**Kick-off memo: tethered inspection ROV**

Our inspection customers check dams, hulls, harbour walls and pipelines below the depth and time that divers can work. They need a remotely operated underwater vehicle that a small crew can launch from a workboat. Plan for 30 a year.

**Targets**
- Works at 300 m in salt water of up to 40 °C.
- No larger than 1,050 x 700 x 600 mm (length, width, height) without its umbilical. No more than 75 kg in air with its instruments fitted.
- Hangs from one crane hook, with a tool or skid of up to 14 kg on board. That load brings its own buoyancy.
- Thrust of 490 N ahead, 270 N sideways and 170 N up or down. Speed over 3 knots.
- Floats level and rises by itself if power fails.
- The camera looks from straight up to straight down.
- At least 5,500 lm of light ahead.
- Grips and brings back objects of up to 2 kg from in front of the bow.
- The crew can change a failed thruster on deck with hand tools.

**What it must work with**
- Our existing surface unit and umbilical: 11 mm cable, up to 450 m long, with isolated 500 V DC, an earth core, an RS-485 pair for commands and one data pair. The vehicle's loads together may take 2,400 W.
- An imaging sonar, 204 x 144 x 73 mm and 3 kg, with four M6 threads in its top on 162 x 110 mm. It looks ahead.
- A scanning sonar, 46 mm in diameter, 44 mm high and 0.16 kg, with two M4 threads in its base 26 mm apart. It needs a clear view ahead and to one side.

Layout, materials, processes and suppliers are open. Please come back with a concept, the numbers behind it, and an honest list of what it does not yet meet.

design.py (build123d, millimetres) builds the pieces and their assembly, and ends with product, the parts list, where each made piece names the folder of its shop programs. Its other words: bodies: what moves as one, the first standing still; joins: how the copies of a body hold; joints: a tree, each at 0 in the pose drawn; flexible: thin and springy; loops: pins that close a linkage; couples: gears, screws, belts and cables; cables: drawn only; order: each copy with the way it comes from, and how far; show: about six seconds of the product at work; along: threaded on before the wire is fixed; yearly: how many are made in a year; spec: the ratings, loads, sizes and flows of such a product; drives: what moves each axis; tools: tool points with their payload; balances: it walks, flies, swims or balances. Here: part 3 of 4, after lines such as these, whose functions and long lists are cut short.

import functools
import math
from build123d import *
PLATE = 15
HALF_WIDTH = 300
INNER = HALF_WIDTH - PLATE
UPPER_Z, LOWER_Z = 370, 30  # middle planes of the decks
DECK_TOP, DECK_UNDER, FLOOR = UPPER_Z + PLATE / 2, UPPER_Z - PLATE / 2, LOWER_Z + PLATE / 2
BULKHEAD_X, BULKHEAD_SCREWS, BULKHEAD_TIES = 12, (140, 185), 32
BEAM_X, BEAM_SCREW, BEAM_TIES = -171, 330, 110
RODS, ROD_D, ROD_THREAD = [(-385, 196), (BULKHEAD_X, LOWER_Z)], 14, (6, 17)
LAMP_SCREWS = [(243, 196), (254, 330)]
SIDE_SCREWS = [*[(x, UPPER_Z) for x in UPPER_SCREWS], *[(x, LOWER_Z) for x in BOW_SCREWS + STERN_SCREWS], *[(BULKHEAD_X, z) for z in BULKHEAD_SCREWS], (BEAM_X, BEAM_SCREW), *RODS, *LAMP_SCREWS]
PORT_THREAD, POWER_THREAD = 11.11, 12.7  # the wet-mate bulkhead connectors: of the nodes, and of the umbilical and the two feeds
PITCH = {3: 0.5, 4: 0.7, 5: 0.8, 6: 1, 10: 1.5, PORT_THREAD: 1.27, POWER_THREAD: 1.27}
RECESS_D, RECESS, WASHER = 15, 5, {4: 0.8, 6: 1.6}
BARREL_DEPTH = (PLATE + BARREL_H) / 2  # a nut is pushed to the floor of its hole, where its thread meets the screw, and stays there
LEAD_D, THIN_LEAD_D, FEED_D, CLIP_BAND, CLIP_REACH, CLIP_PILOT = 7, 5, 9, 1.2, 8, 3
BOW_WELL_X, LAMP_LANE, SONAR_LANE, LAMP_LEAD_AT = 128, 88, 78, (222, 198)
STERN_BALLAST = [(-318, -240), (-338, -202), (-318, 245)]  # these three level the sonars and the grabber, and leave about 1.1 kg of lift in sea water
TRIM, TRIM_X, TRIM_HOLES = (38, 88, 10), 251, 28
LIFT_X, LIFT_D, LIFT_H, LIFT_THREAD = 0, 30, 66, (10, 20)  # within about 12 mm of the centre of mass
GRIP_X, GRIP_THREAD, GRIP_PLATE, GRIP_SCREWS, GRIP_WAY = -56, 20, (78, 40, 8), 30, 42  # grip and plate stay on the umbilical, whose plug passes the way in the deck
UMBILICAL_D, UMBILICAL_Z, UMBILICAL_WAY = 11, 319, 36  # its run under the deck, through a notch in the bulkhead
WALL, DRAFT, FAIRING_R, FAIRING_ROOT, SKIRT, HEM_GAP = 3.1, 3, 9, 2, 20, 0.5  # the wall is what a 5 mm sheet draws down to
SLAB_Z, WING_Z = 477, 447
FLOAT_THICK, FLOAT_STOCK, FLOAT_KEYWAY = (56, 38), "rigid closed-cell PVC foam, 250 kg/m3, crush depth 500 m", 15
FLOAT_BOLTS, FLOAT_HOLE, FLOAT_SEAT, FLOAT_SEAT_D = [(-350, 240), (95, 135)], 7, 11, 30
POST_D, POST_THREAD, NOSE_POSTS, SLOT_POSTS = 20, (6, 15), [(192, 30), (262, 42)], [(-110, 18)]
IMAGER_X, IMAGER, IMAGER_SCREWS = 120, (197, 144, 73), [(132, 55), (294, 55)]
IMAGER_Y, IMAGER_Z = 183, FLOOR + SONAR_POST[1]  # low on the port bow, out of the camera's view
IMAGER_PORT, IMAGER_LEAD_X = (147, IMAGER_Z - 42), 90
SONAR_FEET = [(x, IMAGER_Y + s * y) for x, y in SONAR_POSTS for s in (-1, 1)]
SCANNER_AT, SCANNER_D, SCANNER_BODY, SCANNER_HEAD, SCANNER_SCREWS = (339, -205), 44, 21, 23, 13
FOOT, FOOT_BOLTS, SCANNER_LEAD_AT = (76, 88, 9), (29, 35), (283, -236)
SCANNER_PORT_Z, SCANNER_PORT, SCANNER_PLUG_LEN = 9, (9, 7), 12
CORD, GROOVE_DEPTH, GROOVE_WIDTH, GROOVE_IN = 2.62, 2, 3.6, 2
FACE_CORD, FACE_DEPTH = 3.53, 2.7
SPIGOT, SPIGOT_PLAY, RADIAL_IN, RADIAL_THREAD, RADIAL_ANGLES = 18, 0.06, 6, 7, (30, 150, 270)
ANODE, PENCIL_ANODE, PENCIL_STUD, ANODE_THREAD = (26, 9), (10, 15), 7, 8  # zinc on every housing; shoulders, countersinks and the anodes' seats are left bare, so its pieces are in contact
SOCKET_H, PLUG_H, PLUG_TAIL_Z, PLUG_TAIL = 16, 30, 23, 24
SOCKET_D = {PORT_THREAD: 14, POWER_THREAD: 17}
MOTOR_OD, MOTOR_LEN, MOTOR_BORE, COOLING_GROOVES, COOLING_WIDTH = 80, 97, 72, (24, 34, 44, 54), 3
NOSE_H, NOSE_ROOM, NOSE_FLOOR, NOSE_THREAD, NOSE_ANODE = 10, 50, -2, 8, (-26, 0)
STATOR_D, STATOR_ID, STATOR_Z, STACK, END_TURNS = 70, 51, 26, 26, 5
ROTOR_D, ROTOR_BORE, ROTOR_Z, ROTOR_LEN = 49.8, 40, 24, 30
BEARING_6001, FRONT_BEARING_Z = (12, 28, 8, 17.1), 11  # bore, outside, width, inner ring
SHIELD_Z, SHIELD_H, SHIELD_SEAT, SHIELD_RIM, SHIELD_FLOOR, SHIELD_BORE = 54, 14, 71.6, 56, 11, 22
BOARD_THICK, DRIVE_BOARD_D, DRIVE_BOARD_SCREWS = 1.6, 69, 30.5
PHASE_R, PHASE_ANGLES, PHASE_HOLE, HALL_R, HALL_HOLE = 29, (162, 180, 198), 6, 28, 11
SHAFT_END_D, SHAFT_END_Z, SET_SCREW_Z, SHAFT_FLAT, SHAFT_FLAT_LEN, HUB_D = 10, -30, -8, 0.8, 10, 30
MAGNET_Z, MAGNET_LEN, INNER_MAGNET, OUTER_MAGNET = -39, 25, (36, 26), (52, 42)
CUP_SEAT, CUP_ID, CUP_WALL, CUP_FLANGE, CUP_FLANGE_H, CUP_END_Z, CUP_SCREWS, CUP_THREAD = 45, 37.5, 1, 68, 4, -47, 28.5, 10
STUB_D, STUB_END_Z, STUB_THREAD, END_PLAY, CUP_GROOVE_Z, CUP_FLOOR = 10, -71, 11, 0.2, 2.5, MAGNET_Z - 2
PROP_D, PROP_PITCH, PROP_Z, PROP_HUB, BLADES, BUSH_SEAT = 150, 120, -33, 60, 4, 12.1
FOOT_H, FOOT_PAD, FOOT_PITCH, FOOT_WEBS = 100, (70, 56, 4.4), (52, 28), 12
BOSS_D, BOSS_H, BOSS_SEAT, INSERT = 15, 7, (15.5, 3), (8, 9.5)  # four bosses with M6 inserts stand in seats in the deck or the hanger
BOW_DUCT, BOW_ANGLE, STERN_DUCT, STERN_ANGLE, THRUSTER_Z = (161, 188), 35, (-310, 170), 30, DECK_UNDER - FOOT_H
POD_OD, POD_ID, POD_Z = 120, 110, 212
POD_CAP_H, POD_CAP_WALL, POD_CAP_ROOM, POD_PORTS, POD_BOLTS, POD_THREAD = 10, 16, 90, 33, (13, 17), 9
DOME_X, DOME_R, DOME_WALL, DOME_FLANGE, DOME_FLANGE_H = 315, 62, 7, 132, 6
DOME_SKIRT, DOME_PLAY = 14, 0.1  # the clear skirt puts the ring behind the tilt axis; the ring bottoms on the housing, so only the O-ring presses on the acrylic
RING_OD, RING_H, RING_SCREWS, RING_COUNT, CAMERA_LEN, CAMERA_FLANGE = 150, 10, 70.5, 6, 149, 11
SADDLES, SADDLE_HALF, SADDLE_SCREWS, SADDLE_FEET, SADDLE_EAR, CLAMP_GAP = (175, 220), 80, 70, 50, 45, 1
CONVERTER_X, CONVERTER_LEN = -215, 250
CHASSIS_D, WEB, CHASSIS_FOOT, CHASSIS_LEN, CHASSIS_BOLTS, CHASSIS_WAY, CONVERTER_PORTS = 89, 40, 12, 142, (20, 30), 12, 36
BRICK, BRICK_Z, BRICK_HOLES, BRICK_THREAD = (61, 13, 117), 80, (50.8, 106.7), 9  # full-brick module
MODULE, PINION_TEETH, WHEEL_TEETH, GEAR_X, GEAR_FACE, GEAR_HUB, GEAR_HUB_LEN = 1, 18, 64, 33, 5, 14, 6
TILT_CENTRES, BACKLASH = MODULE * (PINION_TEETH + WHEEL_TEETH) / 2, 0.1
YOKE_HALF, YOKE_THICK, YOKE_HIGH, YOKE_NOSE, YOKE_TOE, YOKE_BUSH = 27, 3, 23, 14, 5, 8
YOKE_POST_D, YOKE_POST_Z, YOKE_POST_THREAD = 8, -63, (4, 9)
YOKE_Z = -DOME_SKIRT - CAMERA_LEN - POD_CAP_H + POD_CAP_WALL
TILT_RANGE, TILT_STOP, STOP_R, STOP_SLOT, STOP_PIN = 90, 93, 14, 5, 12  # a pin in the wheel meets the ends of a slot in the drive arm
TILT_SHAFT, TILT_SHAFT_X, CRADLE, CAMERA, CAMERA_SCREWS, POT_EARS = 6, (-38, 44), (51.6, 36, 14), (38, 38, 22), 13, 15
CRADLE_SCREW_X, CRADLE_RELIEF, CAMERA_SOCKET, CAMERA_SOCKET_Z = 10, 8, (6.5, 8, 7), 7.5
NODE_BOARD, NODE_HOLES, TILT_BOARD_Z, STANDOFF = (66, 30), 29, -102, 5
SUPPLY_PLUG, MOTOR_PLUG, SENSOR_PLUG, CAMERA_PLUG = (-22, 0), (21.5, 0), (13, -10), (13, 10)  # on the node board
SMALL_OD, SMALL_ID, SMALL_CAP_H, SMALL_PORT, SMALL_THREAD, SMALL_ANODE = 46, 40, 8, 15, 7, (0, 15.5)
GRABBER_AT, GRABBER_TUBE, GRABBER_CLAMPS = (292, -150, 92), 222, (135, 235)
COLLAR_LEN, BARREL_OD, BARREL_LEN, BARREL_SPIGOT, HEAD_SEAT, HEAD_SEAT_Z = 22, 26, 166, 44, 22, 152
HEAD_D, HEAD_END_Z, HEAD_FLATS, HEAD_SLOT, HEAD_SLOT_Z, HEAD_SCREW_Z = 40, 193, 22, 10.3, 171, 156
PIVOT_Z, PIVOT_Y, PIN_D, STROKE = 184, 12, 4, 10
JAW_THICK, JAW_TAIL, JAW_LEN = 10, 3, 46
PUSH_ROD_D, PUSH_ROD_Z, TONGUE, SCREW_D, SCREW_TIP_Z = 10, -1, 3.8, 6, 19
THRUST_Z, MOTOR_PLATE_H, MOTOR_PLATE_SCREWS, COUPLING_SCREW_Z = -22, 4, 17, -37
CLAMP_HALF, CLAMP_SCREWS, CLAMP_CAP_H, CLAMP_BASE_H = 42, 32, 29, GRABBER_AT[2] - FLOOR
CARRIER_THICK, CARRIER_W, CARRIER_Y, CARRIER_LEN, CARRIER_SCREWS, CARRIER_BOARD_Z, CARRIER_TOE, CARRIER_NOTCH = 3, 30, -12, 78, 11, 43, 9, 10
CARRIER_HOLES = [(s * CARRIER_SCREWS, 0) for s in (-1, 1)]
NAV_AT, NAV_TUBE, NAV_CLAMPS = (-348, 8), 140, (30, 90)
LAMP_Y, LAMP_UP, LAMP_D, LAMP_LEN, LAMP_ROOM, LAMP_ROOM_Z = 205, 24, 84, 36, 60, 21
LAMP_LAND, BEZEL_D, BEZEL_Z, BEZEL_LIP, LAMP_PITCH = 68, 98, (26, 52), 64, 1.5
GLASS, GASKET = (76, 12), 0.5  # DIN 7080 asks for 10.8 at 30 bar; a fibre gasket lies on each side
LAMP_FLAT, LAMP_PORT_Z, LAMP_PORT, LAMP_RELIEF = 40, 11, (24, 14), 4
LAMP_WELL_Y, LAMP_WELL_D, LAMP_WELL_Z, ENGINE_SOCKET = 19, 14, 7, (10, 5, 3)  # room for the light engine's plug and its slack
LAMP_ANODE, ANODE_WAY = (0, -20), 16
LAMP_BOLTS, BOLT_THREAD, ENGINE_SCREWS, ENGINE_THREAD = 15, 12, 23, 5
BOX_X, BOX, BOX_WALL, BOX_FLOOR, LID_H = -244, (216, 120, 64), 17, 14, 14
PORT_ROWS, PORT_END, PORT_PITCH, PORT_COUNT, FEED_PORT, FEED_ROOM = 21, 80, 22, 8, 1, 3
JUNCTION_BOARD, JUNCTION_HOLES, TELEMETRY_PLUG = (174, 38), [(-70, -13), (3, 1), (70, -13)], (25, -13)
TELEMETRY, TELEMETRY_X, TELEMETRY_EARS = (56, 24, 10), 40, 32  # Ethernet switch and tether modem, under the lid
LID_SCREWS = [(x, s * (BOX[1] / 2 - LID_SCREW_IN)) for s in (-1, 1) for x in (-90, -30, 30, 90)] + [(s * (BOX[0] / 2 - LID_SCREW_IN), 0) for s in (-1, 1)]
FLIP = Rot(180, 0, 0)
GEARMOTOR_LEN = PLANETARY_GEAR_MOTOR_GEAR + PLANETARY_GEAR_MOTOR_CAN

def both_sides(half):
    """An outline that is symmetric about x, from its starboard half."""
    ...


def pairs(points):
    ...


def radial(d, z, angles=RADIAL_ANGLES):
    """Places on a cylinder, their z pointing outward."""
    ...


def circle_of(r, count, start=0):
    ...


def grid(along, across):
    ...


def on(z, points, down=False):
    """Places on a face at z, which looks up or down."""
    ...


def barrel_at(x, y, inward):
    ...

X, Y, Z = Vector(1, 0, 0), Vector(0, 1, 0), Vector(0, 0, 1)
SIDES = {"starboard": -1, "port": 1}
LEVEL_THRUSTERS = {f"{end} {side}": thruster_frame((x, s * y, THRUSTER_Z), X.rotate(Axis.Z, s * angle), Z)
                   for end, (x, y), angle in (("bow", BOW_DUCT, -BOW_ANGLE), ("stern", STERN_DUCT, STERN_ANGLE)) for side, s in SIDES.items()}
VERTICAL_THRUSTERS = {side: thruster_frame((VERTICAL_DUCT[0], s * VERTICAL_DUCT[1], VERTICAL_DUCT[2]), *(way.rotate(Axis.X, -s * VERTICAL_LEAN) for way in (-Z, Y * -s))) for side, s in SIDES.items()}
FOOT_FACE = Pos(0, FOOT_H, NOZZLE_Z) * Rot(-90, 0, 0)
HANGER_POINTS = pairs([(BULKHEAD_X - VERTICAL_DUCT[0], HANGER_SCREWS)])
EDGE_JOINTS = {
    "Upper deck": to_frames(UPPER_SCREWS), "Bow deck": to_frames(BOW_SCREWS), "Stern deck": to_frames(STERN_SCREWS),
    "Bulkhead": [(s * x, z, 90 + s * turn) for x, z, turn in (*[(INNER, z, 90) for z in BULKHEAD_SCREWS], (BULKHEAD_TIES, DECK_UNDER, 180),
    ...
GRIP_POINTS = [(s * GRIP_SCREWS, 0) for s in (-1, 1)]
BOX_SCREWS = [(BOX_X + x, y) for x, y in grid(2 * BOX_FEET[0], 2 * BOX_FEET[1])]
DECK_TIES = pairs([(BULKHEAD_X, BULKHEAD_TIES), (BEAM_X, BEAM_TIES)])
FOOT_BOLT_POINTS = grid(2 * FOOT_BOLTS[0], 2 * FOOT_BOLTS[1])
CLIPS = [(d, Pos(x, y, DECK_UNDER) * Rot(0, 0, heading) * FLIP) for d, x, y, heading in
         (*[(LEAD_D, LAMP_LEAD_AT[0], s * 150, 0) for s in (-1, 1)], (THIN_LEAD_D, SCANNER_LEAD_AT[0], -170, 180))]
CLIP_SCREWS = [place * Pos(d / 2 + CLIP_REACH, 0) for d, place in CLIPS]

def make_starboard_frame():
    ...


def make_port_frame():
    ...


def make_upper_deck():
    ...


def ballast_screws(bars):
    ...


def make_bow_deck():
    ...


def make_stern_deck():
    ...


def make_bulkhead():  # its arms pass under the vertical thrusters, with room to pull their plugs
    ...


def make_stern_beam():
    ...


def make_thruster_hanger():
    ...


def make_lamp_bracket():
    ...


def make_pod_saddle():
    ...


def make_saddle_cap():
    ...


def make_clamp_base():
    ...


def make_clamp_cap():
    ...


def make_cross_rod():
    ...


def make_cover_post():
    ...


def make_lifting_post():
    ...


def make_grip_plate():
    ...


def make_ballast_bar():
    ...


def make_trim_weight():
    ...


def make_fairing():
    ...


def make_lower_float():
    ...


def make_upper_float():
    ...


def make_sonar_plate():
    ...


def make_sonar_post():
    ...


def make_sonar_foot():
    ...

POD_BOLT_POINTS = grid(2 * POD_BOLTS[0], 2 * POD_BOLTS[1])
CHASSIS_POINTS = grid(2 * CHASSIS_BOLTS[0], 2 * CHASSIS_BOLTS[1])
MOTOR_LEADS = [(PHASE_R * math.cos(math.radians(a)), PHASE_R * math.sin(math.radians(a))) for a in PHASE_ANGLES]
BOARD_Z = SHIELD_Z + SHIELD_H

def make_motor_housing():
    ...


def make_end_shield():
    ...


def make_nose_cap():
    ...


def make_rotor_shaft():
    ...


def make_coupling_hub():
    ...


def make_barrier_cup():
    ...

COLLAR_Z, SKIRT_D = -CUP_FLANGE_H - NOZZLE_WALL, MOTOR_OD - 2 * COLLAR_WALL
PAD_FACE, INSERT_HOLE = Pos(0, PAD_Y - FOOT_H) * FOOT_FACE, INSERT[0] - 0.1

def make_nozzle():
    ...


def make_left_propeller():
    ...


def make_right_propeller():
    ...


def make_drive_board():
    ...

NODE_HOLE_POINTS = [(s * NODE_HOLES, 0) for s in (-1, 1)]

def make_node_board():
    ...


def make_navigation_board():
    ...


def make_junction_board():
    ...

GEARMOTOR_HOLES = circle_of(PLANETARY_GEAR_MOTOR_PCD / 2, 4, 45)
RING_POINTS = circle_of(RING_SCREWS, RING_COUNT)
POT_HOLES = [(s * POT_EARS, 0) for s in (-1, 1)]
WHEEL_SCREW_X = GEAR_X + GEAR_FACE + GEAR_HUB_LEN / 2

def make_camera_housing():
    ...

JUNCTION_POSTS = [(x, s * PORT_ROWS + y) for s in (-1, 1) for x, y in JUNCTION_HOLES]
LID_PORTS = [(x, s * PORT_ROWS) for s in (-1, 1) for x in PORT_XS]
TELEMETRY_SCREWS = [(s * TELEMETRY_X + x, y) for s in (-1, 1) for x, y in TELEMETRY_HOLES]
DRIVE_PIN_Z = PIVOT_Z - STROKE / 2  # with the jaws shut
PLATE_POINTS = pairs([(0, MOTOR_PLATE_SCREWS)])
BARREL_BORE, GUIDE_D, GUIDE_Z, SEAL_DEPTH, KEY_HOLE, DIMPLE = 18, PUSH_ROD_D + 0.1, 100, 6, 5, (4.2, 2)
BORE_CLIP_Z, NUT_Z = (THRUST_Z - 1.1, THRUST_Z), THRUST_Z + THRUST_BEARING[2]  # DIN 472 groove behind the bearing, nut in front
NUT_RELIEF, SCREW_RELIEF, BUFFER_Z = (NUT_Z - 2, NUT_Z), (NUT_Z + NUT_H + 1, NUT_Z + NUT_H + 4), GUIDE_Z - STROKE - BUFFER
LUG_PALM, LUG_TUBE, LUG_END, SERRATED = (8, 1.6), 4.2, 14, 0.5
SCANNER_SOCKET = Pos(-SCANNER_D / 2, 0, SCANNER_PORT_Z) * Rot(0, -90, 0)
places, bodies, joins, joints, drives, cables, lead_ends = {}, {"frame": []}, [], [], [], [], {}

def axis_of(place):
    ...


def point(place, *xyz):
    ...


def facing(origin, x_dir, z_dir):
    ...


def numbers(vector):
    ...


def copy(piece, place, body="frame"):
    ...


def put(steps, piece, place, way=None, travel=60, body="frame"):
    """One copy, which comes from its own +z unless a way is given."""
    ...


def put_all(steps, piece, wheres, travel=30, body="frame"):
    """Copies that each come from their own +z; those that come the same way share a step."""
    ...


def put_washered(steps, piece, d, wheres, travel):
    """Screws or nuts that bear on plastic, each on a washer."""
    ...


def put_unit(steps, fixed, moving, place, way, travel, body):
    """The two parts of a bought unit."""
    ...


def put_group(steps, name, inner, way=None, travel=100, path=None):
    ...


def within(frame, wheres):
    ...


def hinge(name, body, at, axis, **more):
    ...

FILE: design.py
def cable(d, corners, finish="black rubber", last_body="frame"):
    """Straight runs between the corners, joined by bends of a little over three diameters' radius, or of a corner's fourth number."""
    spots, radii = [Vector(*tuple(c)[:3]) for c in corners], [(*c, 3.2 * d)[3] for c in corners]
    ways = [(b - a).normalized() for a, b in zip(spots, spots[1:])]
    through = [(spots[0], ways[0])]
    for spot, radius, before, after in zip(spots[1:], radii[1:], ways, ways[1:]):
        back = radius * math.tan(math.radians(before.get_angle(after)) / 2)
        through += [(spot - before * back, before), (spot + after * back, after)] if back > 0.2 else []
    through.append((spots[-1], ways[-1]))
    through = [p for k, p in enumerate(through) if not 0 < k < len(through) - 1 or (p[0] - through[k + 1][0]).length > 1]
    cables.append({"d": d, "finish": finish, "through": [[last_body if k == len(through) - 1 else "frame", numbers(p), numbers(w)] for k, (p, w) in enumerate(through)]})


def wire(d, frame, corners, finish="red plastic", **more):  # drawn taut; a connector's pigtail has a loop to spare, so that its cap or lid comes off
    cable(d, [(*point(frame, *c[:3]), *c[3:]) for c in corners], finish, **more)


def connector(steps, place, toward, label):
    """A bulkhead connector with its plug, whose tail points at the lead's next corner."""
    socket, plug = next(((f"{kind} connector", f"{kind} plug") for kind in ("Feed", "Umbilical") if kind.lower() in label), ("Bulkhead connector", "Lead plug"))
    put(steps, socket, place, travel=20)
    axis, elbow = axis_of(place), point(place, 0, 0, PLUG_TAIL_Z)
    reach = Vector(toward) - elbow
    reach -= axis * reach.dot(axis)
    put(steps, plug, facing(place.position, reach, axis), travel=15)
    lead_ends[label] = [elbow + reach.normalized() * PLUG_TAIL, elbow + reach]


# Leads leave the junction box aslant, run forward in lanes under the crown, and drop through the wells
LANE_Z, LEAD_SLANT = DECK_TOP + BOX[2] + LID_H + PLUG_TAIL_Z, 60
LEAD_SIZES = {"scanner": THIN_LEAD_D, "starboard feed": FEED_D, "port feed": FEED_D}


def clipped(d, corners):
    return [(x, y, DECK_UNDER - CLIP_BAND - d / 2) for x, y in corners]


ROUTES = {}  # node: its side, its lane, and its corners from the well on
for side, s in SIDES.items():
    ROUTES |= {("navigation", "spare")[s > 0]: (s, 85, [(-287, s * 85, 340), (-348, -23, 340)]),
               f"{side} feed": (s, 85, [(-262, s * 85, 345), (-248, s * CONVERTER_PORTS, 305)]),
               f"stern {side}": (s, 116, [(-90, s * 116, THRUSTER_Z)]),
               f"vertical {side}": (s, 102, [(-112, s * 102, 150), (-112, s * 67, 99)]),
               f"{side} lamp": (s, LAMP_LANE, [*clipped(LEAD_D, [(x, s * y) for x, y in ((BOW_WELL_X, LAMP_LANE), (LAMP_LEAD_AT[0], LAMP_LANE), LAMP_LEAD_AT)]), (LAMP_LEAD_AT[0], s * LAMP_LEAD_AT[1], 286)]),
               ("scanner", "imager")[s > 0]: (s, SONAR_LANE, clipped(THIN_LEAD_D, [(BOW_WELL_X, s * SONAR_LANE), (SCANNER_LEAD_AT[0], s * SONAR_LANE), SCANNER_LEAD_AT]) if s < 0 else [(IMAGER_LEAD_X, SONAR_LANE, IMAGER_PORT[1])]),
               f"bow {side}": (s, 68, [(140, s * 68, 335), (296, s * 93, 335)]),
               ("grabber", "camera")[s > 0]: (s, 58, [(90, -58, 70), (39, -85, 60)] if s < 0 else [(119, 58, POD_Z + POD_PORTS)])}
UMBILICAL = [(-600, -230, 5.5), (-450, -125, 5.5, 100), (-450, -125, 300, 200), (-450, -50, 440, 120), (-415, -10, 518, 80), (-250, 0, 549, 450), (-152, 0, 552, 170), (GRIP_X, 0, 488), (GRIP_X, 0, UMBILICAL_Z), (78, 0, UMBILICAL_Z)]
LANYARD_D, LANYARD = 6, [(GRIP_X - 11, 0, DECK_TOP + GRIP_PLATE[2] + 24), (GRIP_X - 11, 0, 440), (-88, 0, 488), (-100, 0, 508), (-135, 0, 530.5)]  # lashed to the grip and to the umbilical, as a second hold


def last_corner(node):
    return ROUTES[node][2][-1]


def put_plate(steps, piece, place, way=None, travel=60):
    """A frame plate with its barrel nuts."""
    name = put(steps, piece, place, way, travel)
    nuts = put_all(steps, "Barrel nut", [place * Pos(*barrel_at(*j), BARREL_DEPTH) * Rot(0, 0, j[2]) for j in EDGE_JOINTS.get(piece, [])], 20)
    joins.extend([nut, name, "press"] for nut in nuts)


def close_with(steps, label, cap, frame, od, bore, fit_out=None):
    """A cap with its O-ring, pushed into a bore and held by three radial screws; its z looks out."""
    inner = []
    put(inner, cap, frame)
    put(inner, f"O-ring {bore - 2 * GROOVE_DEPTH}", frame * Pos(0, 0, GROOVE_IN + GROOVE_WIDTH / 2 - SPIGOT), -axis_of(frame), 10)
    if fit_out:
        fit_out(inner)
    put_group(steps, label, inner, axis_of(frame), 220)
    put_all(steps, "Countersunk screw M3x8" if od == SMALL_OD else "Countersunk screw M4x10, thread lock", within(frame, radial(od, -RADIAL_IN)), 15)


def thruster(name, at, hand):
    body, n, steps = f"{name} propeller", axis_of(at), []
    up = lambda z: at * Pos(0, 0, z)

    def fit_out(inner):
        put(inner, "Pencil anode", up(MOTOR_LEN + NOSE_H) * Pos(*NOSE_ANODE), travel=10)
        connector(inner, up(MOTOR_LEN + NOSE_H), last_corner(name), name)

    housing = put(steps, "Motor housing", at)
    stator = put(steps, "Stator", up(STATOR_Z), travel=90)
    rotor = []
    shaft = put(rotor, "Rotor shaft", at, body=body)
    magnets = put(rotor, "Rotor", up(ROTOR_Z), body=body)
    front, rear = (put_unit(rotor, "Bearing 6001 outer ring", "Bearing 6001 inner ring", up(z), way, 55, body) for z, way in ((FRONT_BEARING_Z, -n), (SHIELD_Z, n)))
    put_group(steps, f"{name} rotor", rotor, n, 135)
    cover = []
    shield = put(cover, "End shield", up(SHIELD_Z))
    spring = put(cover, "Wave washer", up(SHIELD_Z + BEARING_6001[2]), -n, 15)
    put_group(steps, f"{name} shield", cover, n, 60)
    put(steps, "Drive board", up(BOARD_Z))
    put_all(steps, "Cap screw M3x6, thread lock", within(at, on(BOARD_Z + BOARD_THICK, pairs([(0, DRIVE_BOARD_SCREWS)]))), 40)
    close_with(steps, f"{name} nose", "Nose cap", up(MOTOR_LEN), MOTOR_OD, MOTOR_BORE, fit_out)
    coupling = []
    hub = put(coupling, "Coupling hub", at, body=body)
    inner = put(coupling, "Inner coupling magnet", up(MAGNET_Z), -n, 30, body)
    put_group(steps, f"{name} coupling", coupling, -n, 50)
    put_all(steps, "Set screw M5x8, thread lock", within(at, radial(2 * (SHAFT_END_D / 2 - SHAFT_FLAT + 8), SET_SCREW_Z, [0])), 15, body)
    barrier = []
    put(barrier, "Barrier cup", at)
    put(barrier, f"O-ring {CUP_SEAT - 2 * GROOVE_DEPTH}", up(CUP_GROOVE_Z + GROOVE_WIDTH / 2), travel=10)
    put_group(steps, f"{name} barrier", barrier, -n, 55)
    duct = []
    nozzle = put(duct, "Nozzle", at)
    joins.extend([insert, nozzle, "press"] for insert in put_all(duct, "Foot insert", within(at * PAD_FACE, on(BOSS_H - INSERT[1], grid(*FOOT_PITCH))), 12))
    put_group(steps, f"{name} duct", duct, -n, 80)
    put_washered(steps, "Cap screw M4x16, thread lock", 4, within(at, on(COLLAR_Z, circle_of(CUP_SCREWS, 4), down=True)), 70)
    wet = []
    prop = put(wet, f"{hand} propeller", at, body=body)
    outer = put(wet, "Outer coupling magnet", up(MAGNET_Z), travel=30, body=body)
    bushes = put_all(wet, "Propeller bush", [up(CUP_END_Z - END_PLAY - 1), up(STUB_END_Z + END_PLAY + 1) * FLIP], 50, body)
    put_group(steps, f"{name} wet rotor", wet, -n, 65)
    put(steps, "Thrust washer", up(STUB_END_Z) * FLIP, travel=10)
    put(steps, "Cap screw M5x10, thread lock", up(STUB_END_Z - 1) * FLIP, travel=15)
    joins.extend([[stator, housing, "glue"], [shield, housing, "press"], [magnets, shaft, "glue"], [front[1], shaft, "press"], [rear[1], shaft, "press"], [inner, hub, "glue"], [outer, prop, "glue"], [inner, outer, "magnet"],
                  [front[0], housing, "glue"], [spring, shield, "press"], *[[b, prop, "glue"] for b in bushes]])
    hinge(body, body, point(at, 0, 0, PROP_Z), n)
    drives.append({"joint": body, "by": [stator, magnets], "rated": 1.75, "peak": 2.3, "speed": 10800})
    for x, y in MOTOR_LEADS:
        wire(1.8, at, [(x, y, STATOR_Z + STACK + END_TURNS), (x, y, BOARD_Z)])
    wire(3, at, [(HALL_R, 0, STATOR_Z + STACK + END_TURNS + 1.2), (HALL_R, 0, BOARD_Z)], "grey plastic")
    wire(5, at, [(0, 0, MOTOR_LEN + NOSE_H - 12), (0, 0, BOARD_Z + BOARD_THICK)])
    return steps


def node_board(steps, frame, board="Node board"):
    """A node board on two standoffs; frame lies on the face that carries them."""
    put_all(steps, "Standoff", within(frame, on(0, NODE_HOLE_POINTS)), 8)
    put(steps, board, frame * Pos(0, 0, STANDOFF), travel=8)
    put_all(steps, "Button screw M3x5", within(frame, on(STANDOFF + BOARD_THICK, NODE_HOLE_POINTS)), 8)


NODE_TOP = CARRIER_Y + CARRIER_THICK + STANDOFF + BOARD_THICK


def over_plug(plug):
    """A wire's last two corners, down into a plug of the board on a carrier."""
    return [(plug[1], y, CARRIER_BOARD_Z + plug[0]) for y in (9, NODE_TOP)]


def node_cap(steps, node, frame, board="Node board"):
    """A small cap with its connector, and a node board on the carrier behind it; returns the carrier's frame."""
    inside = frame * Pos(0, 0, -SPIGOT) * Rot(0, 180, 0)

    def fit_out(inner):
        put(inner, "Pencil anode", frame * Pos(*SMALL_ANODE, SMALL_CAP_H), travel=10)
        connector(inner, frame * Pos(0, 0, SMALL_CAP_H), last_corner(node), node)
        put(inner, "Board carrier", inside, travel=10)
        put_all(inner, "Button screw M3x8, thread lock", within(inside, on(CARRIER_THICK, CARRIER_HOLES)), 12)
        node_board(inner, inside * facing((0, CARRIER_Y + CARRIER_THICK, CARRIER_BOARD_Z), Z, Y), board)

    close_with(steps, f"{node} cap", "Small cap", frame, SMALL_OD, SMALL_ID, fit_out)
    wire(2.5, inside, [(0, 0, SMALL_CAP_H + SPIGOT - 40), (0, 0, 3), (0, 9, 10), *over_plug(SUPPLY_PLUG)])
    return inside


def disc_anode(steps, seat):
    put(steps, "Anode", seat, travel=15)
    put(steps, "Cap screw M4x16", seat * Pos(0, 0, ANODE[1]), travel=20)


def pod_cap(steps, label, cap, frame, nodes, fit_out):
    """A pod's cap with a connector or a vent plug in each port, and an anode."""
    ports_at, vent = (POD_PORTS, "Vent plug") if cap == "Pod cap" else (CONVERTER_PORTS, "Large vent plug")

    def fit_all(inner):
        for port, node in zip(within(frame, on(POD_CAP_H, pairs([(0, ports_at)]))), nodes):
            if node:
                connector(inner, port, UMBILICAL[-1] if node == "umbilical" else last_corner(node), node)
            else:
                put(inner, vent, port, travel=20)
        disc_anode(inner, frame * Pos(0, 0, POD_CAP_H))
        fit_out(inner)

    close_with(steps, label, cap, frame, POD_OD, POD_ID, fit_all)


def gearmotor(steps, frame, way, travel, body, grip):
    unit = put_unit(steps, "Gearmotor", "Gearmotor shaft", frame, way, travel, body)
    steps[-1]["put"].append(copy("Gearbox", frame))
    put_all(steps, f"Button screw M3x{8 if grip > 3 else 6}, thread lock", within(frame, on(grip, GEARMOTOR_HOLES)), 12)
    return unit


CAMERA_AT = facing((DOME_X, 0, POD_Z), Y, X)
tilt_gears = []


def tilt_unit(steps):
    at, platform, geared, out = CAMERA_AT, [], [], YOKE_HALF + YOKE_THICK
    along = lambda x, z=0: at * facing((x, 0, z), Y, X)  # on the tilt axis, flats up
    arms = put(steps, "Sensor arm", at * Rot(0, 0, 180), travel=30), put(steps, "Drive arm", at, travel=30)
    put_all(steps, "Cap screw M4x10", within(at, on(YOKE_Z + YOKE_THICK, POD_BOLT_POINTS)), 180)
    put(steps, "Yoke post", along(-YOKE_HALF, YOKE_POST_Z), Z, 40)
    put_all(steps, "Cap screw M4x10", [along(out, YOKE_POST_Z), along(-out, YOKE_POST_Z) * FLIP], 12)
    bushes = put_all(steps, "Tilt bush", [along(-YOKE_HALF), along(YOKE_HALF) * FLIP], 6)
    node_board(steps, at * facing((-out, 0, TILT_BOARD_Z), Z, -X))
    motor = gearmotor(steps, along(YOKE_HALF, -TILT_CENTRES), -Y, 80, "tilt motor", YOKE_THICK)
    pinion = put(steps, "Tilt pinion", along(GEAR_X, -TILT_CENTRES), travel=15, body="tilt motor")
    put_all(steps, "Set screw M3x4, thread lock", within(along(0, -TILT_CENTRES), radial(GEAR_HUB - 1, WHEEL_SCREW_X, [0])), 30, "tilt motor")
    put(platform, "Camera cradle", at, body="camera")
    put(platform, "Camera", at * Pos(0, 0, CRADLE[2] / 2), travel=20, body="camera")
    put_all(platform, "Cap screw M3x20", within(at, on(-CRADLE[2] / 2, pairs([(0, CAMERA_SCREWS)]), down=True)), 25, "camera")
    put_group(steps, "camera platform", platform, X, 40)
    put(steps, "Tilt shaft", along(0), travel=85, body="camera")
    wheel = put(geared, "Tilt wheel", along(GEAR_X), body="camera")
    joins.append([put(geared, "Stop pin", along(GEAR_X + GEAR_FACE - STOP_PIN, -STOP_R), travel=15, body="camera"), wheel, "press"])
    put_group(steps, "tilt wheel", geared, Y, 20)
    put_all(steps, "Set screw M3x4, thread lock", [radial_place for x in (CRADLE_SCREW_X, WHEEL_SCREW_X) for radial_place in within(along(0), radial(GEAR_HUB - 1, x, [0]))], 40, "camera")
    pot = along(-out) * FLIP
    put_unit(steps, "Potentiometer", "Potentiometer rotor", pot, -Y, 15, "camera")
    put_all(steps, "Cap screw M3x6, thread lock", within(pot, on(3, POT_HOLES)), 10)
    joins.extend([bush, arm, "press"] for bush, arm in zip(bushes, arms))
    tilt_gears.extend([pinion, wheel])
    hinge("camera tilt", "camera", at.position, -Y, range=[-TILT_RANGE, TILT_RANGE])
    hinge("tilt motor", "tilt motor", point(at, 0, 0, -TILT_CENTRES), -Y)
    drives.append({"joint": "camera tilt", "by": list(motor), "rated": 2, "peak": 2.3, "speed": 40})
    top, over, end = -out - STANDOFF - BOARD_THICK, -48, YOKE_HALF - GEARMOTOR_LEN - 4
    plug = lambda x, y: [(top, y, TILT_BOARD_Z + x), (over, y, TILT_BOARD_Z + x)]
    wire(2.5, at, [*plug(*SUPPLY_PLUG), (over + 8, 26, -130), (0, POD_PORTS, -136), (0, POD_PORTS, YOKE_Z - 4)])
    for s, colour in ((1, "red plastic"), (-1, "black plastic")):
        wire(1.2, at, [*plug(MOTOR_PLUG[0], s), (end, s * 9, -TILT_CENTRES - 15), (end, s * 9, -TILT_CENTRES)], colour)
    wire(2, at, [*plug(*SENSOR_PLUG), (-40, -26, -70), (-35, -26, -22), (-35, 0, -22), (-35, 0, -10)], "grey plastic")
    gap, socket = -(CAMERA[0] + CAMERA_SOCKET[0]) / 2, CRADLE[2] / 2 + CAMERA_SOCKET_Z  # the lead loops round the tilt axis between camera and arm, long enough for both ends of the range
    wire(2, at, [*plug(*CAMERA_PLUG), (-40, 28, -72), (gap, 30, -58), (gap, 36, -20), (gap, 32, socket, 31), (gap, CAMERA_SOCKET[1] / 2, socket)], "black plastic", last_body="camera")


def camera_pod():
    at, steps = CAMERA_AT * Pos(0, 0, -DOME_SKIRT), []
    put(steps, "Camera housing", at)
    pod_cap(steps, "camera cap", "Pod cap", at * Pos(0, 0, -CAMERA_LEN) * FLIP * Rot(0, 0, 180), (None, "camera"), tilt_unit)
    put(steps, "Dome O-ring", at * Pos(0, 0, -FACE_DEPTH / 2), travel=10)
    put(steps, "Dome", at)
    put(steps, "Dome ring", at, travel=70)
    put_all(steps, "Cap screw M4x25", within(at, on(RING_H, RING_POINTS)))
    tie = copy("Cable tie", at * Pos(0, 0, -27) * Rot(0, 0, 242))
    steps.append({"put": [tie], "in_place": "tied"})
    joins.append([tie, "Camera housing-1", "tie"])
    return steps


def earth_terminal(steps, stud):
    """A ring terminal on a screw of its own; the washer under it bites into the metal."""
    put(steps, "Serrated washer", stud, travel=20)
    put(steps, "Earth terminal", stud * Pos(0, 0, SERRATED), travel=20)
    put(steps, "Cap screw M4x10", stud * Pos(0, 0, SERRATED + LUG_PALM[1]), travel=25)

def converter_pod():
    at, steps = facing((CONVERTER_X, 0, POD_Z), -Z, X), []
    floor, inside = at * Pos(0, 0, POD_CAP_WALL - POD_CAP_H), CONVERTER_LEN - 2 * (POD_CAP_WALL - POD_CAP_H)
    port, front, output = CONVERTER_PORTS, inside + 4, BRICK_Z - BRICK[2] / 2 + 2
    (x, y), crimp = CHASSIS_BOLTS, SERRATED + LUG_TUBE / 2

    def fit_out(inner):  # chassis and converters lie on thermal grease
        put(inner, "Converter chassis", floor, travel=30)
        put_all(inner, "Cap screw M4x20", within(floor, on(CHASSIS_FOOT, CHASSIS_POINTS)), 25)
        earth_terminal(inner, floor * Pos(0, 0, CHASSIS_LEN) * Rot(0, 0, 180))
        for s in (-1, 1):
            seat = floor * facing((0, s * WEB / 2, BRICK_Z), X, Y * s)
            put(inner, "Converter", seat, travel=30)
            put_all(inner, "Cap screw M3x20", within(seat, on(BRICK[1], grid(*BRICK_HOLES))), 22)
            wire(5, floor, [(0, s * port, -4), (0, s * port, output)])
            wire(3, floor, [(2 * s, port, front), (2 * s, port, front - 40), (2 * s, s * port, CHASSIS_LEN + 20), (2 * s, s * port, BRICK_Z + BRICK[2] / 2 - 2)])
        wire(2, floor, [(*corner, output + 7) for corner in both_sides([(10, -port - 1.5), (33, -port - 1.5), (47, -18)])], "black plastic")  # the two 48 V returns are one, for the bus's sake

    def earth(inner):  # the umbilical's earth core goes to the bow cap, and a bonding wire on to the chassis and the stern cap
        for s in (-1, 1):
            earth_terminal(inner, floor * Pos(s * x, y, inside) * FLIP * Rot(0, 0, 90))
        loop = lambda x: [(x, -10, inside - 25), (x, -10, inside - crimp), (x, y - LUG_END, inside - crimp)]
        wire(2.5, floor, [(0, port - 4, front), (0, port - 4, inside - 25), *loop(x)], "green and yellow plastic")
        wire(2.5, floor, [(-LUG_END, 0, CHASSIS_LEN + crimp), (-30, 0, CHASSIS_LEN + crimp), *loop(-x)], "green and yellow plastic")

    put(steps, "Converter tube", at)
    pod_cap(steps, "converter stern cap", "Converter cap", at * Rot(0, 180, 0), ("starboard feed", "port feed"), fit_out)
    for s in (-1, 1):  # the bus goes on to both feeds, the modem's pair to the port feed alone
        wire(2, floor, [(-4, port + 3 * s, front), (-4, port + 3 * s, front - 12), (-8, port + 3 * s, front - 36), (-8, s * (port + 6), CHASSIS_LEN + 20), (-4, s * (port + 6), output), (-4, s * port, CHASSIS_FOOT + 1), (-4, s * port, -4)], "grey plastic")
    pod_cap(steps, "converter bow cap", "Converter cap", at * Pos(0, 0, CONVERTER_LEN), (None, "umbilical"), earth)
    return steps


def telemetry(lid, at):
    """Camera and sonars each have a pair of their own to the switch; the modem alone is on the umbilical's data pair."""
    under = at * Pos(0, 0, BOX[2])
    for piece, s in (("Ethernet switch", 1), ("Tether modem", -1)):
        put(lid, piece, under * Pos(s * TELEMETRY_X, 0) * FLIP, travel=15)
    put_all(lid, "Button screw M3x8, thread lock", within(under, on(-2, TELEMETRY_SCREWS, down=True)), 12)
    (length, width, high), ports = TELEMETRY, dict(zip(ROUTES, LID_PORTS))
    for node in ("camera", "imager", "scanner", "port feed"):
        x, y = ports[node][0] - 4, ports[node][1]
        socket = [(x, 8), (TELEMETRY_X + length / 2, 8)] if node == "camera" else [(x, math.copysign(width / 2, y))]
        wire(2, under, [(x, y, LID_H - 12), *[(*corner, 3 - high) for corner in [(x, y), *socket]]], "blue plastic")
    wire(4, under, [(s * (TELEMETRY_X - length / 2), 8, 3 - high) for s in (-1, 1)], "blue plastic")  # uplink and the modem's supply
    wire(2, at, [(TELEMETRY_PLUG[0], PORT_ROWS + TELEMETRY_PLUG[1], z) for z in (BOX_FLOOR + STANDOFF + BOARD_THICK, BOX[2] - high)])


def junction_box():
    at, steps, lid = Pos(BOX_X, 0, DECK_TOP), [], []
    top = BOX[2] + LID_H
    put(steps, "Junction box", at)
    disc_anode(steps, at * FLIP)
    put_all(steps, "Standoff", within(at, on(BOX_FLOOR, JUNCTION_POSTS)), 60)
    put_all(steps, "Junction board", within(at, on(BOX_FLOOR + STANDOFF, pairs([(0, PORT_ROWS)]))), 60)
    put_all(steps, "Button screw M3x5", within(at, on(BOX_FLOOR + STANDOFF + BOARD_THICK, JUNCTION_POSTS)), 60)
    put(steps, "Lid O-ring", at * Pos(0, 0, BOX[2] - FACE_DEPTH / 2), travel=10)
    put(lid, "Junction lid", at * Pos(0, 0, BOX[2]))
    for (x, y), (node, (s, lane, _)) in zip(LID_PORTS, ROUTES.items()):
        if node == "spare":
            put(lid, "Vent plug", at * Pos(x, y, top), travel=20)
        else:
            connector(lid, at * Pos(x, y, top), (BOX_X + x + (lane - PORT_ROWS) / math.tan(math.radians(LEAD_SLANT)), s * lane, LANE_Z), f"box {node}")
            wire(5, at, [(x, y, top - 12), (x, y, BOX_FLOOR + STANDOFF + BOARD_THICK)])
    telemetry(lid, at)
    put_group(steps, "junction lid", lid, Z, 20)
    put_all(steps, "Cap screw M4x25", within(at, on(top, LID_SCREWS)))
    return steps


def lamp(side, s):
    low, high = (Vector(x, s * INNER, z) for x, z in LAMP_SCREWS)
    up, steps, unit = (high - low).normalized(), [], []
    ahead = Y.cross(up)
    put_plate(steps, "Lamp bracket", facing(low, Y * -s, ahead * -s) * Pos(0, 0, -PLATE / 2))
    at = facing(low - Y * s * (INNER - LAMP_Y) + up * LAMP_UP + ahead * PLATE / 2, Y, ahead)
    put(unit, "Lamp body", at)
    connector(unit, at * radial(2 * LAMP_FLAT, LAMP_PORT_Z, [90])[0], last_corner(f"{side} lamp"), f"{side} lamp")
    put(unit, "Light engine", at * Pos(0, 0, LAMP_ROOM_Z), travel=20)
    put_all(unit, "Cap screw M3x6, thread lock", within(at, on(LAMP_ROOM_Z + 2, [(k * ENGINE_SCREWS, 0) for k in (-1, 1)])), 22)
    put(unit, f"O-ring {LAMP_LAND}", at * Pos(0, 0, LAMP_LEN - 1), travel=10)
    put(unit, "Seat gasket", at * Pos(0, 0, LAMP_LEN), travel=10)
    put(unit, "Lamp glass", at * Pos(0, 0, LAMP_LEN + GASKET), travel=10)
    put(unit, "Bezel gasket", at * Pos(0, 0, LAMP_LEN + GASKET + GLASS[1]), travel=10)
    put(unit, "Lamp bezel", at, travel=30)
    put(unit, "Pencil anode", at * Pos(*LAMP_ANODE) * FLIP, travel=10)
    put_group(steps, f"{side} lamp", unit, ahead, 30)
    put_all(steps, "Flanged screw M6x25", within(at, on(-PLATE, [(k * LAMP_BOLTS, 0) for k in (-1, 1)], down=True)))
    wire(2, at, [(0, LAMP_FLAT - 12, LAMP_PORT_Z), (0, LAMP_WELL_Y, LAMP_PORT_Z), (0, LAMP_WELL_Y, LAMP_ROOM_Z - ENGINE_SOCKET[2])])
    return steps, ahead


GRABBER = facing(GRABBER_AT, Y, X)
JAWS = {"upper jaw": GRABBER * facing((0, PIVOT_Y, PIVOT_Z), Z, -X), "lower jaw": GRABBER * facing((0, -PIVOT_Y, PIVOT_Z), Z, X)}
JAW_OPEN = 2 * math.degrees(math.atan(STROKE / 2 / PIVOT_Y))


def grabber():
    at, steps, slider, spindle, drive = GRABBER, [], [], [], []
    up = lambda z: at * Pos(0, 0, z)
    across = lambda y, z, length: at * Pos(-length / 2, y, z) * Rot(0, 90, 0)
    put(steps, "Grabber barrel", at)
    rod = put(slider, "Push rod", at, body="push rod")
    buffer = put(slider, "Rod buffer", up(BUFFER_Z), travel=100, body="push rod")
    put_group(steps, "push rod", slider, -X, 235)
    lead_screw = put(spindle, "Lead screw", at, body="lead screw")
    rings = put_unit(spindle, "Thrust bearing outer ring", "Thrust bearing inner ring", up(THRUST_Z), X, 45, "lead screw")
    put(spindle, "Thin nut M8x1, thread lock", up(NUT_Z), travel=35, body="lead screw")
    put_group(steps, "grabber spindle", spindle, -X, 65)
    put(steps, "Bore circlip", up(THRUST_Z - 1), -X, 30)
    put(drive, "Motor plate", up(-BARREL_SPIGOT - MOTOR_PLATE_H))
    motor = gearmotor(drive, up(-BARREL_SPIGOT - MOTOR_PLATE_H), -X, 20, "lead screw", MOTOR_PLATE_H)
    put_group(steps, "grabber drive", drive, -X, 20)
    put_all(steps, "Cap screw M3x10, thread lock", within(at, on(-BARREL_SPIGOT - MOTOR_PLATE_H, PLATE_POINTS, down=True)), 12)
    put_all(steps, "Set screw M3x4, thread lock", within(at, radial(13, COUPLING_SCREW_Z, [0])), 20, "lead screw")
    put(steps, "Rod seal", up(BARREL_LEN - 5.8), travel=30)
    head = put(steps, "Grabber head", at, travel=40)
    put_all(steps, "Set screw M4x6, thread lock", within(at, radial(HEAD_SEAT - 2 * DIMPLE[1] + 12, HEAD_SCREW_Z, (90, 270))), 10)
    for body, place in JAWS.items():
        put(steps, "Jaw", place, Plane(place).y_dir, 30, body)
        hinge(body, body, place.position, axis_of(place), range=[0, math.ceil(JAW_OPEN)])
    pivots = put_all(steps, "Jaw pivot pin", [across(s * PIVOT_Y, PIVOT_Z, HEAD_FLATS) for s in (-1, 1)], 25)
    drive_pin = put(steps, "Jaw drive pin", across(0, DRIVE_PIN_Z, JAW_THICK), travel=20, body="push rod")
    put(steps, f"O-ring {SMALL_ID - 2 * GROOVE_DEPTH}", up(GROOVE_IN + GROOVE_WIDTH / 2 - SPIGOT), -X, 115)
    put(steps, "Grabber tube", up(-GRABBER_TUBE), -X, 130)
    put_all(steps, "Countersunk screw M3x8", within(at, radial(SMALL_OD, -RADIAL_IN)), 15)
    inside = node_cap(steps, "grabber", up(-GRABBER_TUBE) * Rot(0, 180, 0))
    wire(2, inside, [*over_plug(MOTOR_PLUG)[::-1], (0, 9, GRABBER_TUBE - SPIGOT - BARREL_SPIGOT - MOTOR_PLATE_H - GEARMOTOR_LEN)])
    joins.extend([[rings[1], lead_screw, "press"], [drive_pin, rod, "press"], [buffer, rod, "glue"], *[[p, head, "press"] for p in pivots]])
    hinge("grabber screw", "lead screw", point(at, 0, 0, -BARREL_SPIGOT - MOTOR_PLATE_H), -X, range=[0, 360 * STROKE / PITCH[SCREW_D]])
    joints.append({"name": "push rod", "type": "slide", "on": "frame", "moves": "push rod", "at": numbers(point(at, 0, 0, BARREL_LEN - 30)), "axis": numbers(X), "range": [0, STROKE]})
    drives.append({"joint": "grabber screw", "by": list(motor), "rated": 0.6, "peak": 0.7, "speed": 360})
    return steps


def navigation_pod():
    at, steps = facing((*NAV_AT, GRABBER_AT[2]), -X, Y), []
    far = at * Pos(0, 0, NAV_TUBE)

    def sensors(inner):
        put(inner, "Pencil anode", far * Pos(*SMALL_ANODE, SMALL_CAP_H), travel=10)
        put(inner, "Depth sensor", far * Pos(0, 0, SMALL_CAP_H), travel=20)
        face = far * Pos(0, 0, -SPIGOT) * Rot(0, 180, 0)
        put(inner, "Heading sensor", face, travel=10)
        put_all(inner, "Button screw M3x8, thread lock", within(face, on(2, CARRIER_HOLES)), 12)

    put(steps, "Navigation tube", at)
    close_with(steps, "sensor cap", "Small cap", far, SMALL_OD, SMALL_ID, sensors)
    inside = node_cap(steps, "navigation", at * Rot(0, 180, 0), "Navigation board")
    end = NAV_TUBE - 2 * SPIGOT
    wire(2, inside, [*over_plug(SENSOR_PLUG)[::-1], (0, 10, end - 20), (0, 10, end - 7)], "grey plastic")
    wire(2, inside, [*over_plug(SENSOR_PLUG)[::-1], (-10, 7, 78), (0, 0, 92), (0, 0, end + 14)], "grey plastic")
    return steps


def clamp_on(steps, label, unit, frames):
    """A small tube in two clamps that through bolts draw shut; each frame's z runs along the tube, its y up."""
    for frame in frames:
        put(steps, "Clamp base", frame * Rot(0, 0, 180) * Pos(0, 0, -PLATE / 2), Z, 20)
    put_group(steps, label, unit, Z, 40)
    for frame in frames:
        put(steps, "Clamp cap", frame * Pos(0, 0, -PLATE / 2), Z, 40)
    bolts = [point(frame, s * CLAMP_SCREWS, 0, 0) for frame in frames for s in (-1, 1)]
    put_washered(steps, "Cap screw M6x110", 6, [Pos(b.X, b.Y, b.Z + CLAMP_CAP_H) for b in bolts], 115)
    put_washered(steps, "Lock nut M6", 6, on(FLOOR - PLATE, [(b.X, b.Y) for b in bolts], down=True), 12)


def ballast(steps, bars):
    put_all(steps, "Ballast bar", on(FLOOR, bars))
    put_all(steps, "Flanged screw M6x25", on(FLOOR - PLATE, ballast_screws(bars), down=True))


def saddle_cap(steps, frame):
    """frame: the pod's axis along z, with y toward the cap."""
    put(steps, "Saddle cap", frame * Pos(0, 0, -PLATE / 2), Plane(frame).y_dir, 80)
    put_washered(steps, "Cap screw M6x80, thread lock", 6, [frame * Pos(s * SADDLE_SCREWS, SADDLE_EAR, 0) * Rot(-90, 0, 0) for s in (-1, 1)], 85)


def bow_deck():
    steps = []
    put_plate(steps, "Bow deck", Pos(0, 0, FLOOR - PLATE))
    put_all(steps, "Sonar post", on(FLOOR, SONAR_FEET), 20)
    put_all(steps, "Flanged screw M6x25", on(FLOOR - PLATE, SONAR_FEET, down=True))
    put_group(steps, "imaging sonar", imaging_sonar(), Z, 90)
    put_all(steps, "Flanged screw M6x25", on(IMAGER_Z + PLATE - RECESS, SONAR_FEET))
    put(steps, "Trim weight", Pos(TRIM_X, 0, FLOOR))
    put_all(steps, "Flanged screw M6x25", on(FLOOR - PLATE, pairs([(TRIM_X, TRIM_HOLES)]), down=True))
    clamp_on(steps, "grabber", grabber(), [facing((x, *GRABBER_AT[1:]), Y, X) for x in GRABBER_CLAMPS])
    for x in SADDLES:
        saddle = []
        put_plate(saddle, "Pod saddle", facing((x - PLATE / 2, 0, POD_Z), Y, X))
        put_group(steps, f"saddle at {x}", saddle, Z, 20)
        put_all(steps, "Flanged screw M6x45", on(FLOOR - PLATE, pairs([(x, SADDLE_FEET)]), down=True), 50)
    put_group(steps, "camera pod", camera_pod(), Z, 80)
    for x in SADDLES:
        saddle_cap(steps, facing((x, 0, POD_Z), Y, X))
    return steps


def stern_deck():
    steps = []
    put_plate(steps, "Stern deck", Pos(0, 0, FLOOR - PLATE))
    ballast(steps, STERN_BALLAST)
    clamp_on(steps, "navigation", navigation_pod(), [facing((NAV_AT[0], y, GRABBER_AT[2]), -X, Y) for y in NAV_CLAMPS])
    return steps


def bulkhead():
    steps = []
    put_plate(steps, "Bulkhead", facing((BULKHEAD_X - PLATE / 2, 0, 0), Y, X))
    for side, at in VERTICAL_THRUSTERS.items():
        out = -axis_of(at * FOOT_FACE)
        hanger = facing(point(at * FOOT_FACE, 0, 0, PLATE), X, out)
        put(steps, "Thruster hanger", hanger, travel=20)
        put_all(steps, "Flanged screw M6x45", within(hanger, on(PLATE, HANGER_POINTS)), 50)
        put_group(steps, f"vertical {side} thruster", thruster(f"vertical {side}", at, "Right" if side == "starboard" else "Left"), path=[out * BOSS_H, X * -140])
        put_all(steps, "Flanged screw M6x20", within(hanger, on(0, grid(*FOOT_PITCH), down=True)), 25)
    return steps


SCANNER_PLUG_AT = Pos(*SCANNER_AT, WING_Z + FOOT[2]) * SCANNER_SOCKET


def fairing():
    steps, scanner = [], []
    foot = Pos(*SCANNER_AT, WING_Z)
    put(steps, "Fairing", Pos())
    put(scanner, "Sonar foot", foot)
    unit = put_unit(scanner, "Scanning sonar", "Scanning sonar head", foot * Pos(0, 0, FOOT[2]), Z, 10, "sonar head")
    put_all(scanner, "Countersunk screw M4x16", within(foot, on(0, pairs([(0, SCANNER_SCREWS)]), down=True)), 20)
    put_group(steps, "scanning sonar", scanner, Z, 20)
    put_all(steps, "Button screw M4x20", within(foot, on(FOOT[2], FOOT_BOLT_POINTS)), 25)
    put_all(steps, "Lock nut M4", within(foot, on(-WALL, FOOT_BOLT_POINTS, down=True)), 12)
    hinge("sonar scan", "sonar head", foot.position, Z)
    drives.append({"joint": "sonar scan", "by": list(unit), "rated": 0.02, "peak": 0.04, "speed": 90})
    boot = point(SCANNER_PLUG_AT, 0, 0, SCANNER_PLUG_LEN)
    lead_ends["scanner"] = [boot, boot - X * 22 + Z * 2, Vector(*SCANNER_LEAD_AT, boot.Z + 2) - X * 4, Vector(*SCANNER_LEAD_AT, 400)]
    return steps


def imaging_sonar():
    steps = []
    put(steps, "Sonar plate", Pos(0, IMAGER_Y, IMAGER_Z))
    put(steps, "Imaging sonar", Pos(IMAGER_X, IMAGER_Y, IMAGER_Z), -Z, 20)
    put_all(steps, "Flanged screw M6x16", on(IMAGER_Z + PLATE - RECESS, [(x, IMAGER_Y + y) for x, y in pairs(IMAGER_SCREWS)]))
    connector(steps, facing((IMAGER_PORT[0], IMAGER_Y - IMAGER[1] / 2, IMAGER_PORT[1]), X, -Y), last_corner("imager"), "imager")
    return steps


def umbilical_grip(at):
    steps = []
    put(steps, "Grip plate", at)
    put(steps, "Umbilical grip", at * Pos(0, 0, GRIP_PLATE[2]), travel=20)
    put(steps, "Grip nut", at * FLIP, travel=15)
    return steps


def frame_screws(steps, s, spots):
    for piece, some in (("Flanged screw M6x45", [p for p in spots if p not in RODS]), ("Flanged screw M6x25", [p for p in spots if p in RODS])):
        put_all(steps, piece, [facing((x, s * (HALF_WIDTH - RECESS), z), X, Y * s) for x, z in some], 50)


def vehicle():
    steps, beam = [], []
    put_plate(steps, "Upper deck", Pos(0, 0, DECK_UNDER))
    put_group(steps, "junction box", junction_box(), Z, 20)
    put_all(steps, "Cover post", on(DECK_TOP, pairs(NOSE_POSTS + SLOT_POSTS)), 20)
    put_all(steps, "Flanged screw M6x25", on(DECK_UNDER, BOX_SCREWS + pairs(NOSE_POSTS + SLOT_POSTS), down=True))
    put(steps, "Lifting post", Pos(LIFT_X, 0, DECK_TOP), travel=20)
    put(steps, "Lifting washer", Pos(LIFT_X, 0, DECK_UNDER) * FLIP, travel=10)
    put(steps, "Cap screw M10x35, thread lock", Pos(LIFT_X, 0, DECK_UNDER - 2.5) * FLIP, travel=40)
    put(steps, "Lifting eye", Pos(LIFT_X, 0, DECK_TOP + LIFT_H) * Rot(0, 0, 90), travel=25)
    grip = Pos(GRIP_X, 0, DECK_TOP)
    put_group(steps, "umbilical grip", umbilical_grip(grip), Z, 20)
    put_all(steps, "Flanged screw M6x25", within(grip, on(-PLATE, GRIP_POINTS, down=True)))
    put_washered(steps, "Cap screw M6x110", 6, on(DECK_UNDER, pairs(FLOAT_BOLTS), down=True), 115)
    for d, place in CLIPS:
        put(steps, f"P-clip {d}", place, travel=15)
    put_all(steps, "Tapping screw", [place * Pos(0, 0, 2 * CLIP_BAND + 0.2) for place in CLIP_SCREWS], 15)
    put_group(steps, "bulkhead", bulkhead(), -Z, 40)
    put_plate(beam, "Stern beam", facing((BEAM_X - PLATE / 2, 0, 0), Y, X))
    put_group(steps, "stern beam", beam, -Z, 40)
    put_all(steps, "Flanged screw M6x45", on(DECK_TOP - RECESS, DECK_TIES), 50)
    for name, at in LEVEL_THRUSTERS.items():
        put_group(steps, f"{name} thruster", thruster(name, at, "Right" if "starboard" in name else "Left"), path=[Z * -20, X * (330 if "bow" in name else -230)])
        put_all(steps, "Flanged screw M6x16", within(at * FOOT_FACE, on(PLATE - RECESS, grid(*FOOT_PITCH))))
    put_group(steps, "converter pod", converter_pod(), -X, 520)
    saddle_cap(steps, facing((BEAM_X, 0, POD_Z), -Y, X))
    early = [p for p in SIDE_SCREWS if p[1] > LOWER_Z and p not in RODS + LAMP_SCREWS]
    put(steps, "Starboard frame", facing((0, -INNER, 0), X, -Y), travel=20)
    frame_screws(steps, -1, early)
    put_group(steps, "bow deck", bow_deck(), -Z, 300)
    put_group(steps, "stern deck", stern_deck(), -Z, 150)
    put_all(steps, "Cross rod", [facing((x, -INNER, z), X, Y) for x, z in RODS], 20)
    lamps = {side: lamp(side, s) for side, s in SIDES.items()}
    put_group(steps, "starboard lamp bracket", *lamps["starboard"], 180)
    frame_screws(steps, -1, [p for p in SIDE_SCREWS if p not in early])
    put(steps, "Port frame", facing((0, INNER, 0), -X, Y), travel=20)
    put_group(steps, "port lamp bracket", *lamps["port"], 180)
    frame_screws(steps, 1, SIDE_SCREWS)
    joins.append([put(steps, "Lower float", Pos(0, 0, DECK_TOP), travel=130), put(steps, "Upper float", Pos(0, 0, DECK_TOP + FLOAT_THICK[0]), travel=80), "glue"])
    seat = DECK_TOP + sum(FLOAT_THICK) - FLOAT_SEAT
    put_all(steps, "Float washer", on(seat, pairs(FLOAT_BOLTS)), 15)
    put_all(steps, "Lock nut M6", on(seat + 1.5, pairs(FLOAT_BOLTS)), 15)
    put_group(steps, "fairing", fairing(), Z, 140)
    put(steps, "Scanner plug", SCANNER_PLUG_AT, travel=10)
    put_all(steps, "Flanged screw M6x16", on(SLAB_Z, pairs(NOSE_POSTS + SLOT_POSTS)), 45)
    return steps


order = vehicle()
for node, (_, _, corners) in ROUTES.items():
    if node != "spare":
        start, end = lead_ends[f"box {node}"], lead_ends[node][::-1]
        over_well = [] if abs(corners[0][0] - start[1].X) < 1 else [(*corners[0][:2], LANE_Z)]
        cable(LEAD_SIZES.get(node, LEAD_D), [*start, *over_well, *(corners if node == "scanner" else corners[:-1]), *end])
cable(UMBILICAL_D, [*UMBILICAL[:-1], *lead_ends["umbilical"][::-1]], "#c8321e rubber")  # it runs on to the surface unit, which is left out
cable(LANYARD_D, LANYARD, "black rope")


ALUMINIUM, STAINLESS = "aluminium 6061-T6", "stainless steel 316"
WHITE, BLACK, STEEL = "#e9e9e6 plastic", "black anodised", "stainless steel"
FRAMELESS = "frameless torque motor 70 x 26, bore 40, 1.75 N m at 9.7 A, 48 V, 2000 rpm, Hall sensors, 10k winding thermistor"
GEARMOTOR = "planetary gear motor 28 mm, 24 V, 60 rpm, 0.6 N m"
ANGULAR_BEARING = "double-row angular contact ball bearing 30/8-2RS, 8 x 22 x 11, C0 2.6 kN"
POTENTIOMETER = "hollow-shaft potentiometer 10 k, 6 mm D bore"
SCANNER = "scanning sonar with stepper motor and encoder, 100BASE-T1, 12 to 50 V 4 W, 300 m, sealed"


def thread(male, d, start, end, pitch=None, at=(0, 0)):
    return {"male": male, "d": d, "pitch": pitch or PITCH[d], "from": [*at, start], "to": [*at, end]}


def made(name, material, finish, **more):
    return {name: {"folder": name.lower().replace(" ", "_"), "material": material, "finish": finish, **more}}


def unit(name, material, finish, grams, threads=()):
    return {"bought": name, "material": material, "finish": finish, "grams": grams, **({"threads": list(threads)} if threads else {})}


def a4(standard):
    return {"bought": standard, "material": STAINLESS, "finish": STEEL}


def sleeve(male, port):
    return thread(male, SOCKET_D[port], 7, SOCKET_H, pitch=1)


def flanged_screw(length):
    return unit(f"flanged button head socket screw ISO 7380-2 M6x{length}, A4-80, with locking patch", STAINLESS, "dark grey stainless steel", round(2.4 + 0.18 * length, 1), [thread(True, 6, 0, -length)])


PORT, POWER_PORT = thread(True, PORT_THREAD, 0, -12), thread(True, POWER_THREAD, 0, -12)
FEED_PINS, UMBILICAL_PINS = "key A, 4 pins of 20 A and 4 for signals, 300 V", "key B, 3 pins of 10 A with leading earth and 4 for signals, 600 V"
IMAGER_THREADS = [*[thread(False, 6, 0, -9, at=(x - IMAGER_X, y)) for x, y in pairs(IMAGER_SCREWS)],
                  {**thread(False, PORT_THREAD, 0, 0), **{end: [IMAGER_PORT[0] - IMAGER_X, deep - IMAGER[1] / 2, IMAGER_PORT[1] - IMAGER_Z] for end, deep in (("from", 0), ("to", 13))}}]

SCANNER_THREADS = [*[thread(False, 4, 0, 8, at=p) for p in pairs([(0, SCANNER_SCREWS)])],
                   {**thread(False, SCANNER_PORT[0], 0, 0, pitch=0.75), **{end: numbers(point(SCANNER_SOCKET, 0, 0, -deep)) for end, deep in (("from", 0), ("to", SCANNER_PORT[1]))}}]


def surge(degrees):
    """The level propellers, each turned its own hand's way for going ahead."""
    return {f"{name} propeller": degrees * (1 if "starboard" in name else -1) for name in LEVEL_THRUSTERS}


def copies(name, piece):
    return [place * piece for place in places[name]]


if __name__ == "__main__":
    assembly = Compound(children=[
        *copies("Starboard frame", make_starboard_frame()),  # Starboard frame
        *copies("Port frame", make_port_frame()),  # Port frame
        *copies("Upper deck", make_upper_deck()),  # Upper deck
        *copies("Bow deck", make_bow_deck()),  # Bow deck
        *copies("Stern deck", make_stern_deck()),  # Stern deck
        *copies("Bulkhead", make_bulkhead()),  # Bulkhead
        *copies("Stern beam", make_stern_beam()),  # Stern beam
        *copies("Thruster hanger", make_thruster_hanger()),  # Thruster hanger
        *copies("Lamp bracket", make_lamp_bracket()),  # Lamp bracket
        *copies("Pod saddle", make_pod_saddle()),  # Pod saddle
        *copies("Saddle cap", make_saddle_cap()),  # Saddle cap
        *copies("Clamp base", make_clamp_base()),  # Clamp base
        *copies("Clamp cap", make_clamp_cap()),  # Clamp cap
        *copies("Sonar plate", make_sonar_plate()),  # Sonar plate
        *copies("Sonar post", make_sonar_post()),  # Sonar post
        *copies("Cross rod", make_cross_rod()),  # Cross rod
        *copies("Cover post", make_cover_post()),  # Cover post
        *copies("Lifting post", make_lifting_post()),  # Lifting post
        *copies("Grip plate", make_grip_plate()),  # Grip plate
        *copies("Ballast bar", make_ballast_bar()),  # Ballast bar
        *copies("Trim weight", make_trim_weight()),  # Trim weight
        *copies("Fairing", make_fairing()),  # Fairing
        *copies("Lower float", make_lower_float()),  # Lower float
        *copies("Upper float", make_upper_float()),  # Upper float
        *copies("Sonar foot", make_sonar_foot()),  # Sonar foot
        *copies("Motor housing", make_motor_housing()),  # Motor housing
        *copies("End shield", make_end_shield()),  # End shield
        *copies("Nose cap", make_nose_cap()),  # Nose cap
        *copies("Rotor shaft", make_rotor_shaft()),  # Rotor shaft
        *copies("Coupling hub", make_coupling_hub()),  # Coupling hub
        *copies("Barrier cup", make_barrier_cup()),  # Barrier cup
        *copies("Nozzle", make_nozzle()),  # Nozzle
        *copies("Right propeller", make_right_propeller()),  # Right propeller
        *copies("Left propeller", make_left_propeller()),  # Left propeller
        *copies("Drive board", make_drive_board()),  # Drive board
        *copies("Node board", make_node_board()),  # Node board
        *copies("Navigation board", make_navigation_board()),  # Navigation board
        *copies("Junction board", make_junction_board()),  # Junction board
        *copies("Camera housing", make_camera_housing()),  # Camera housing
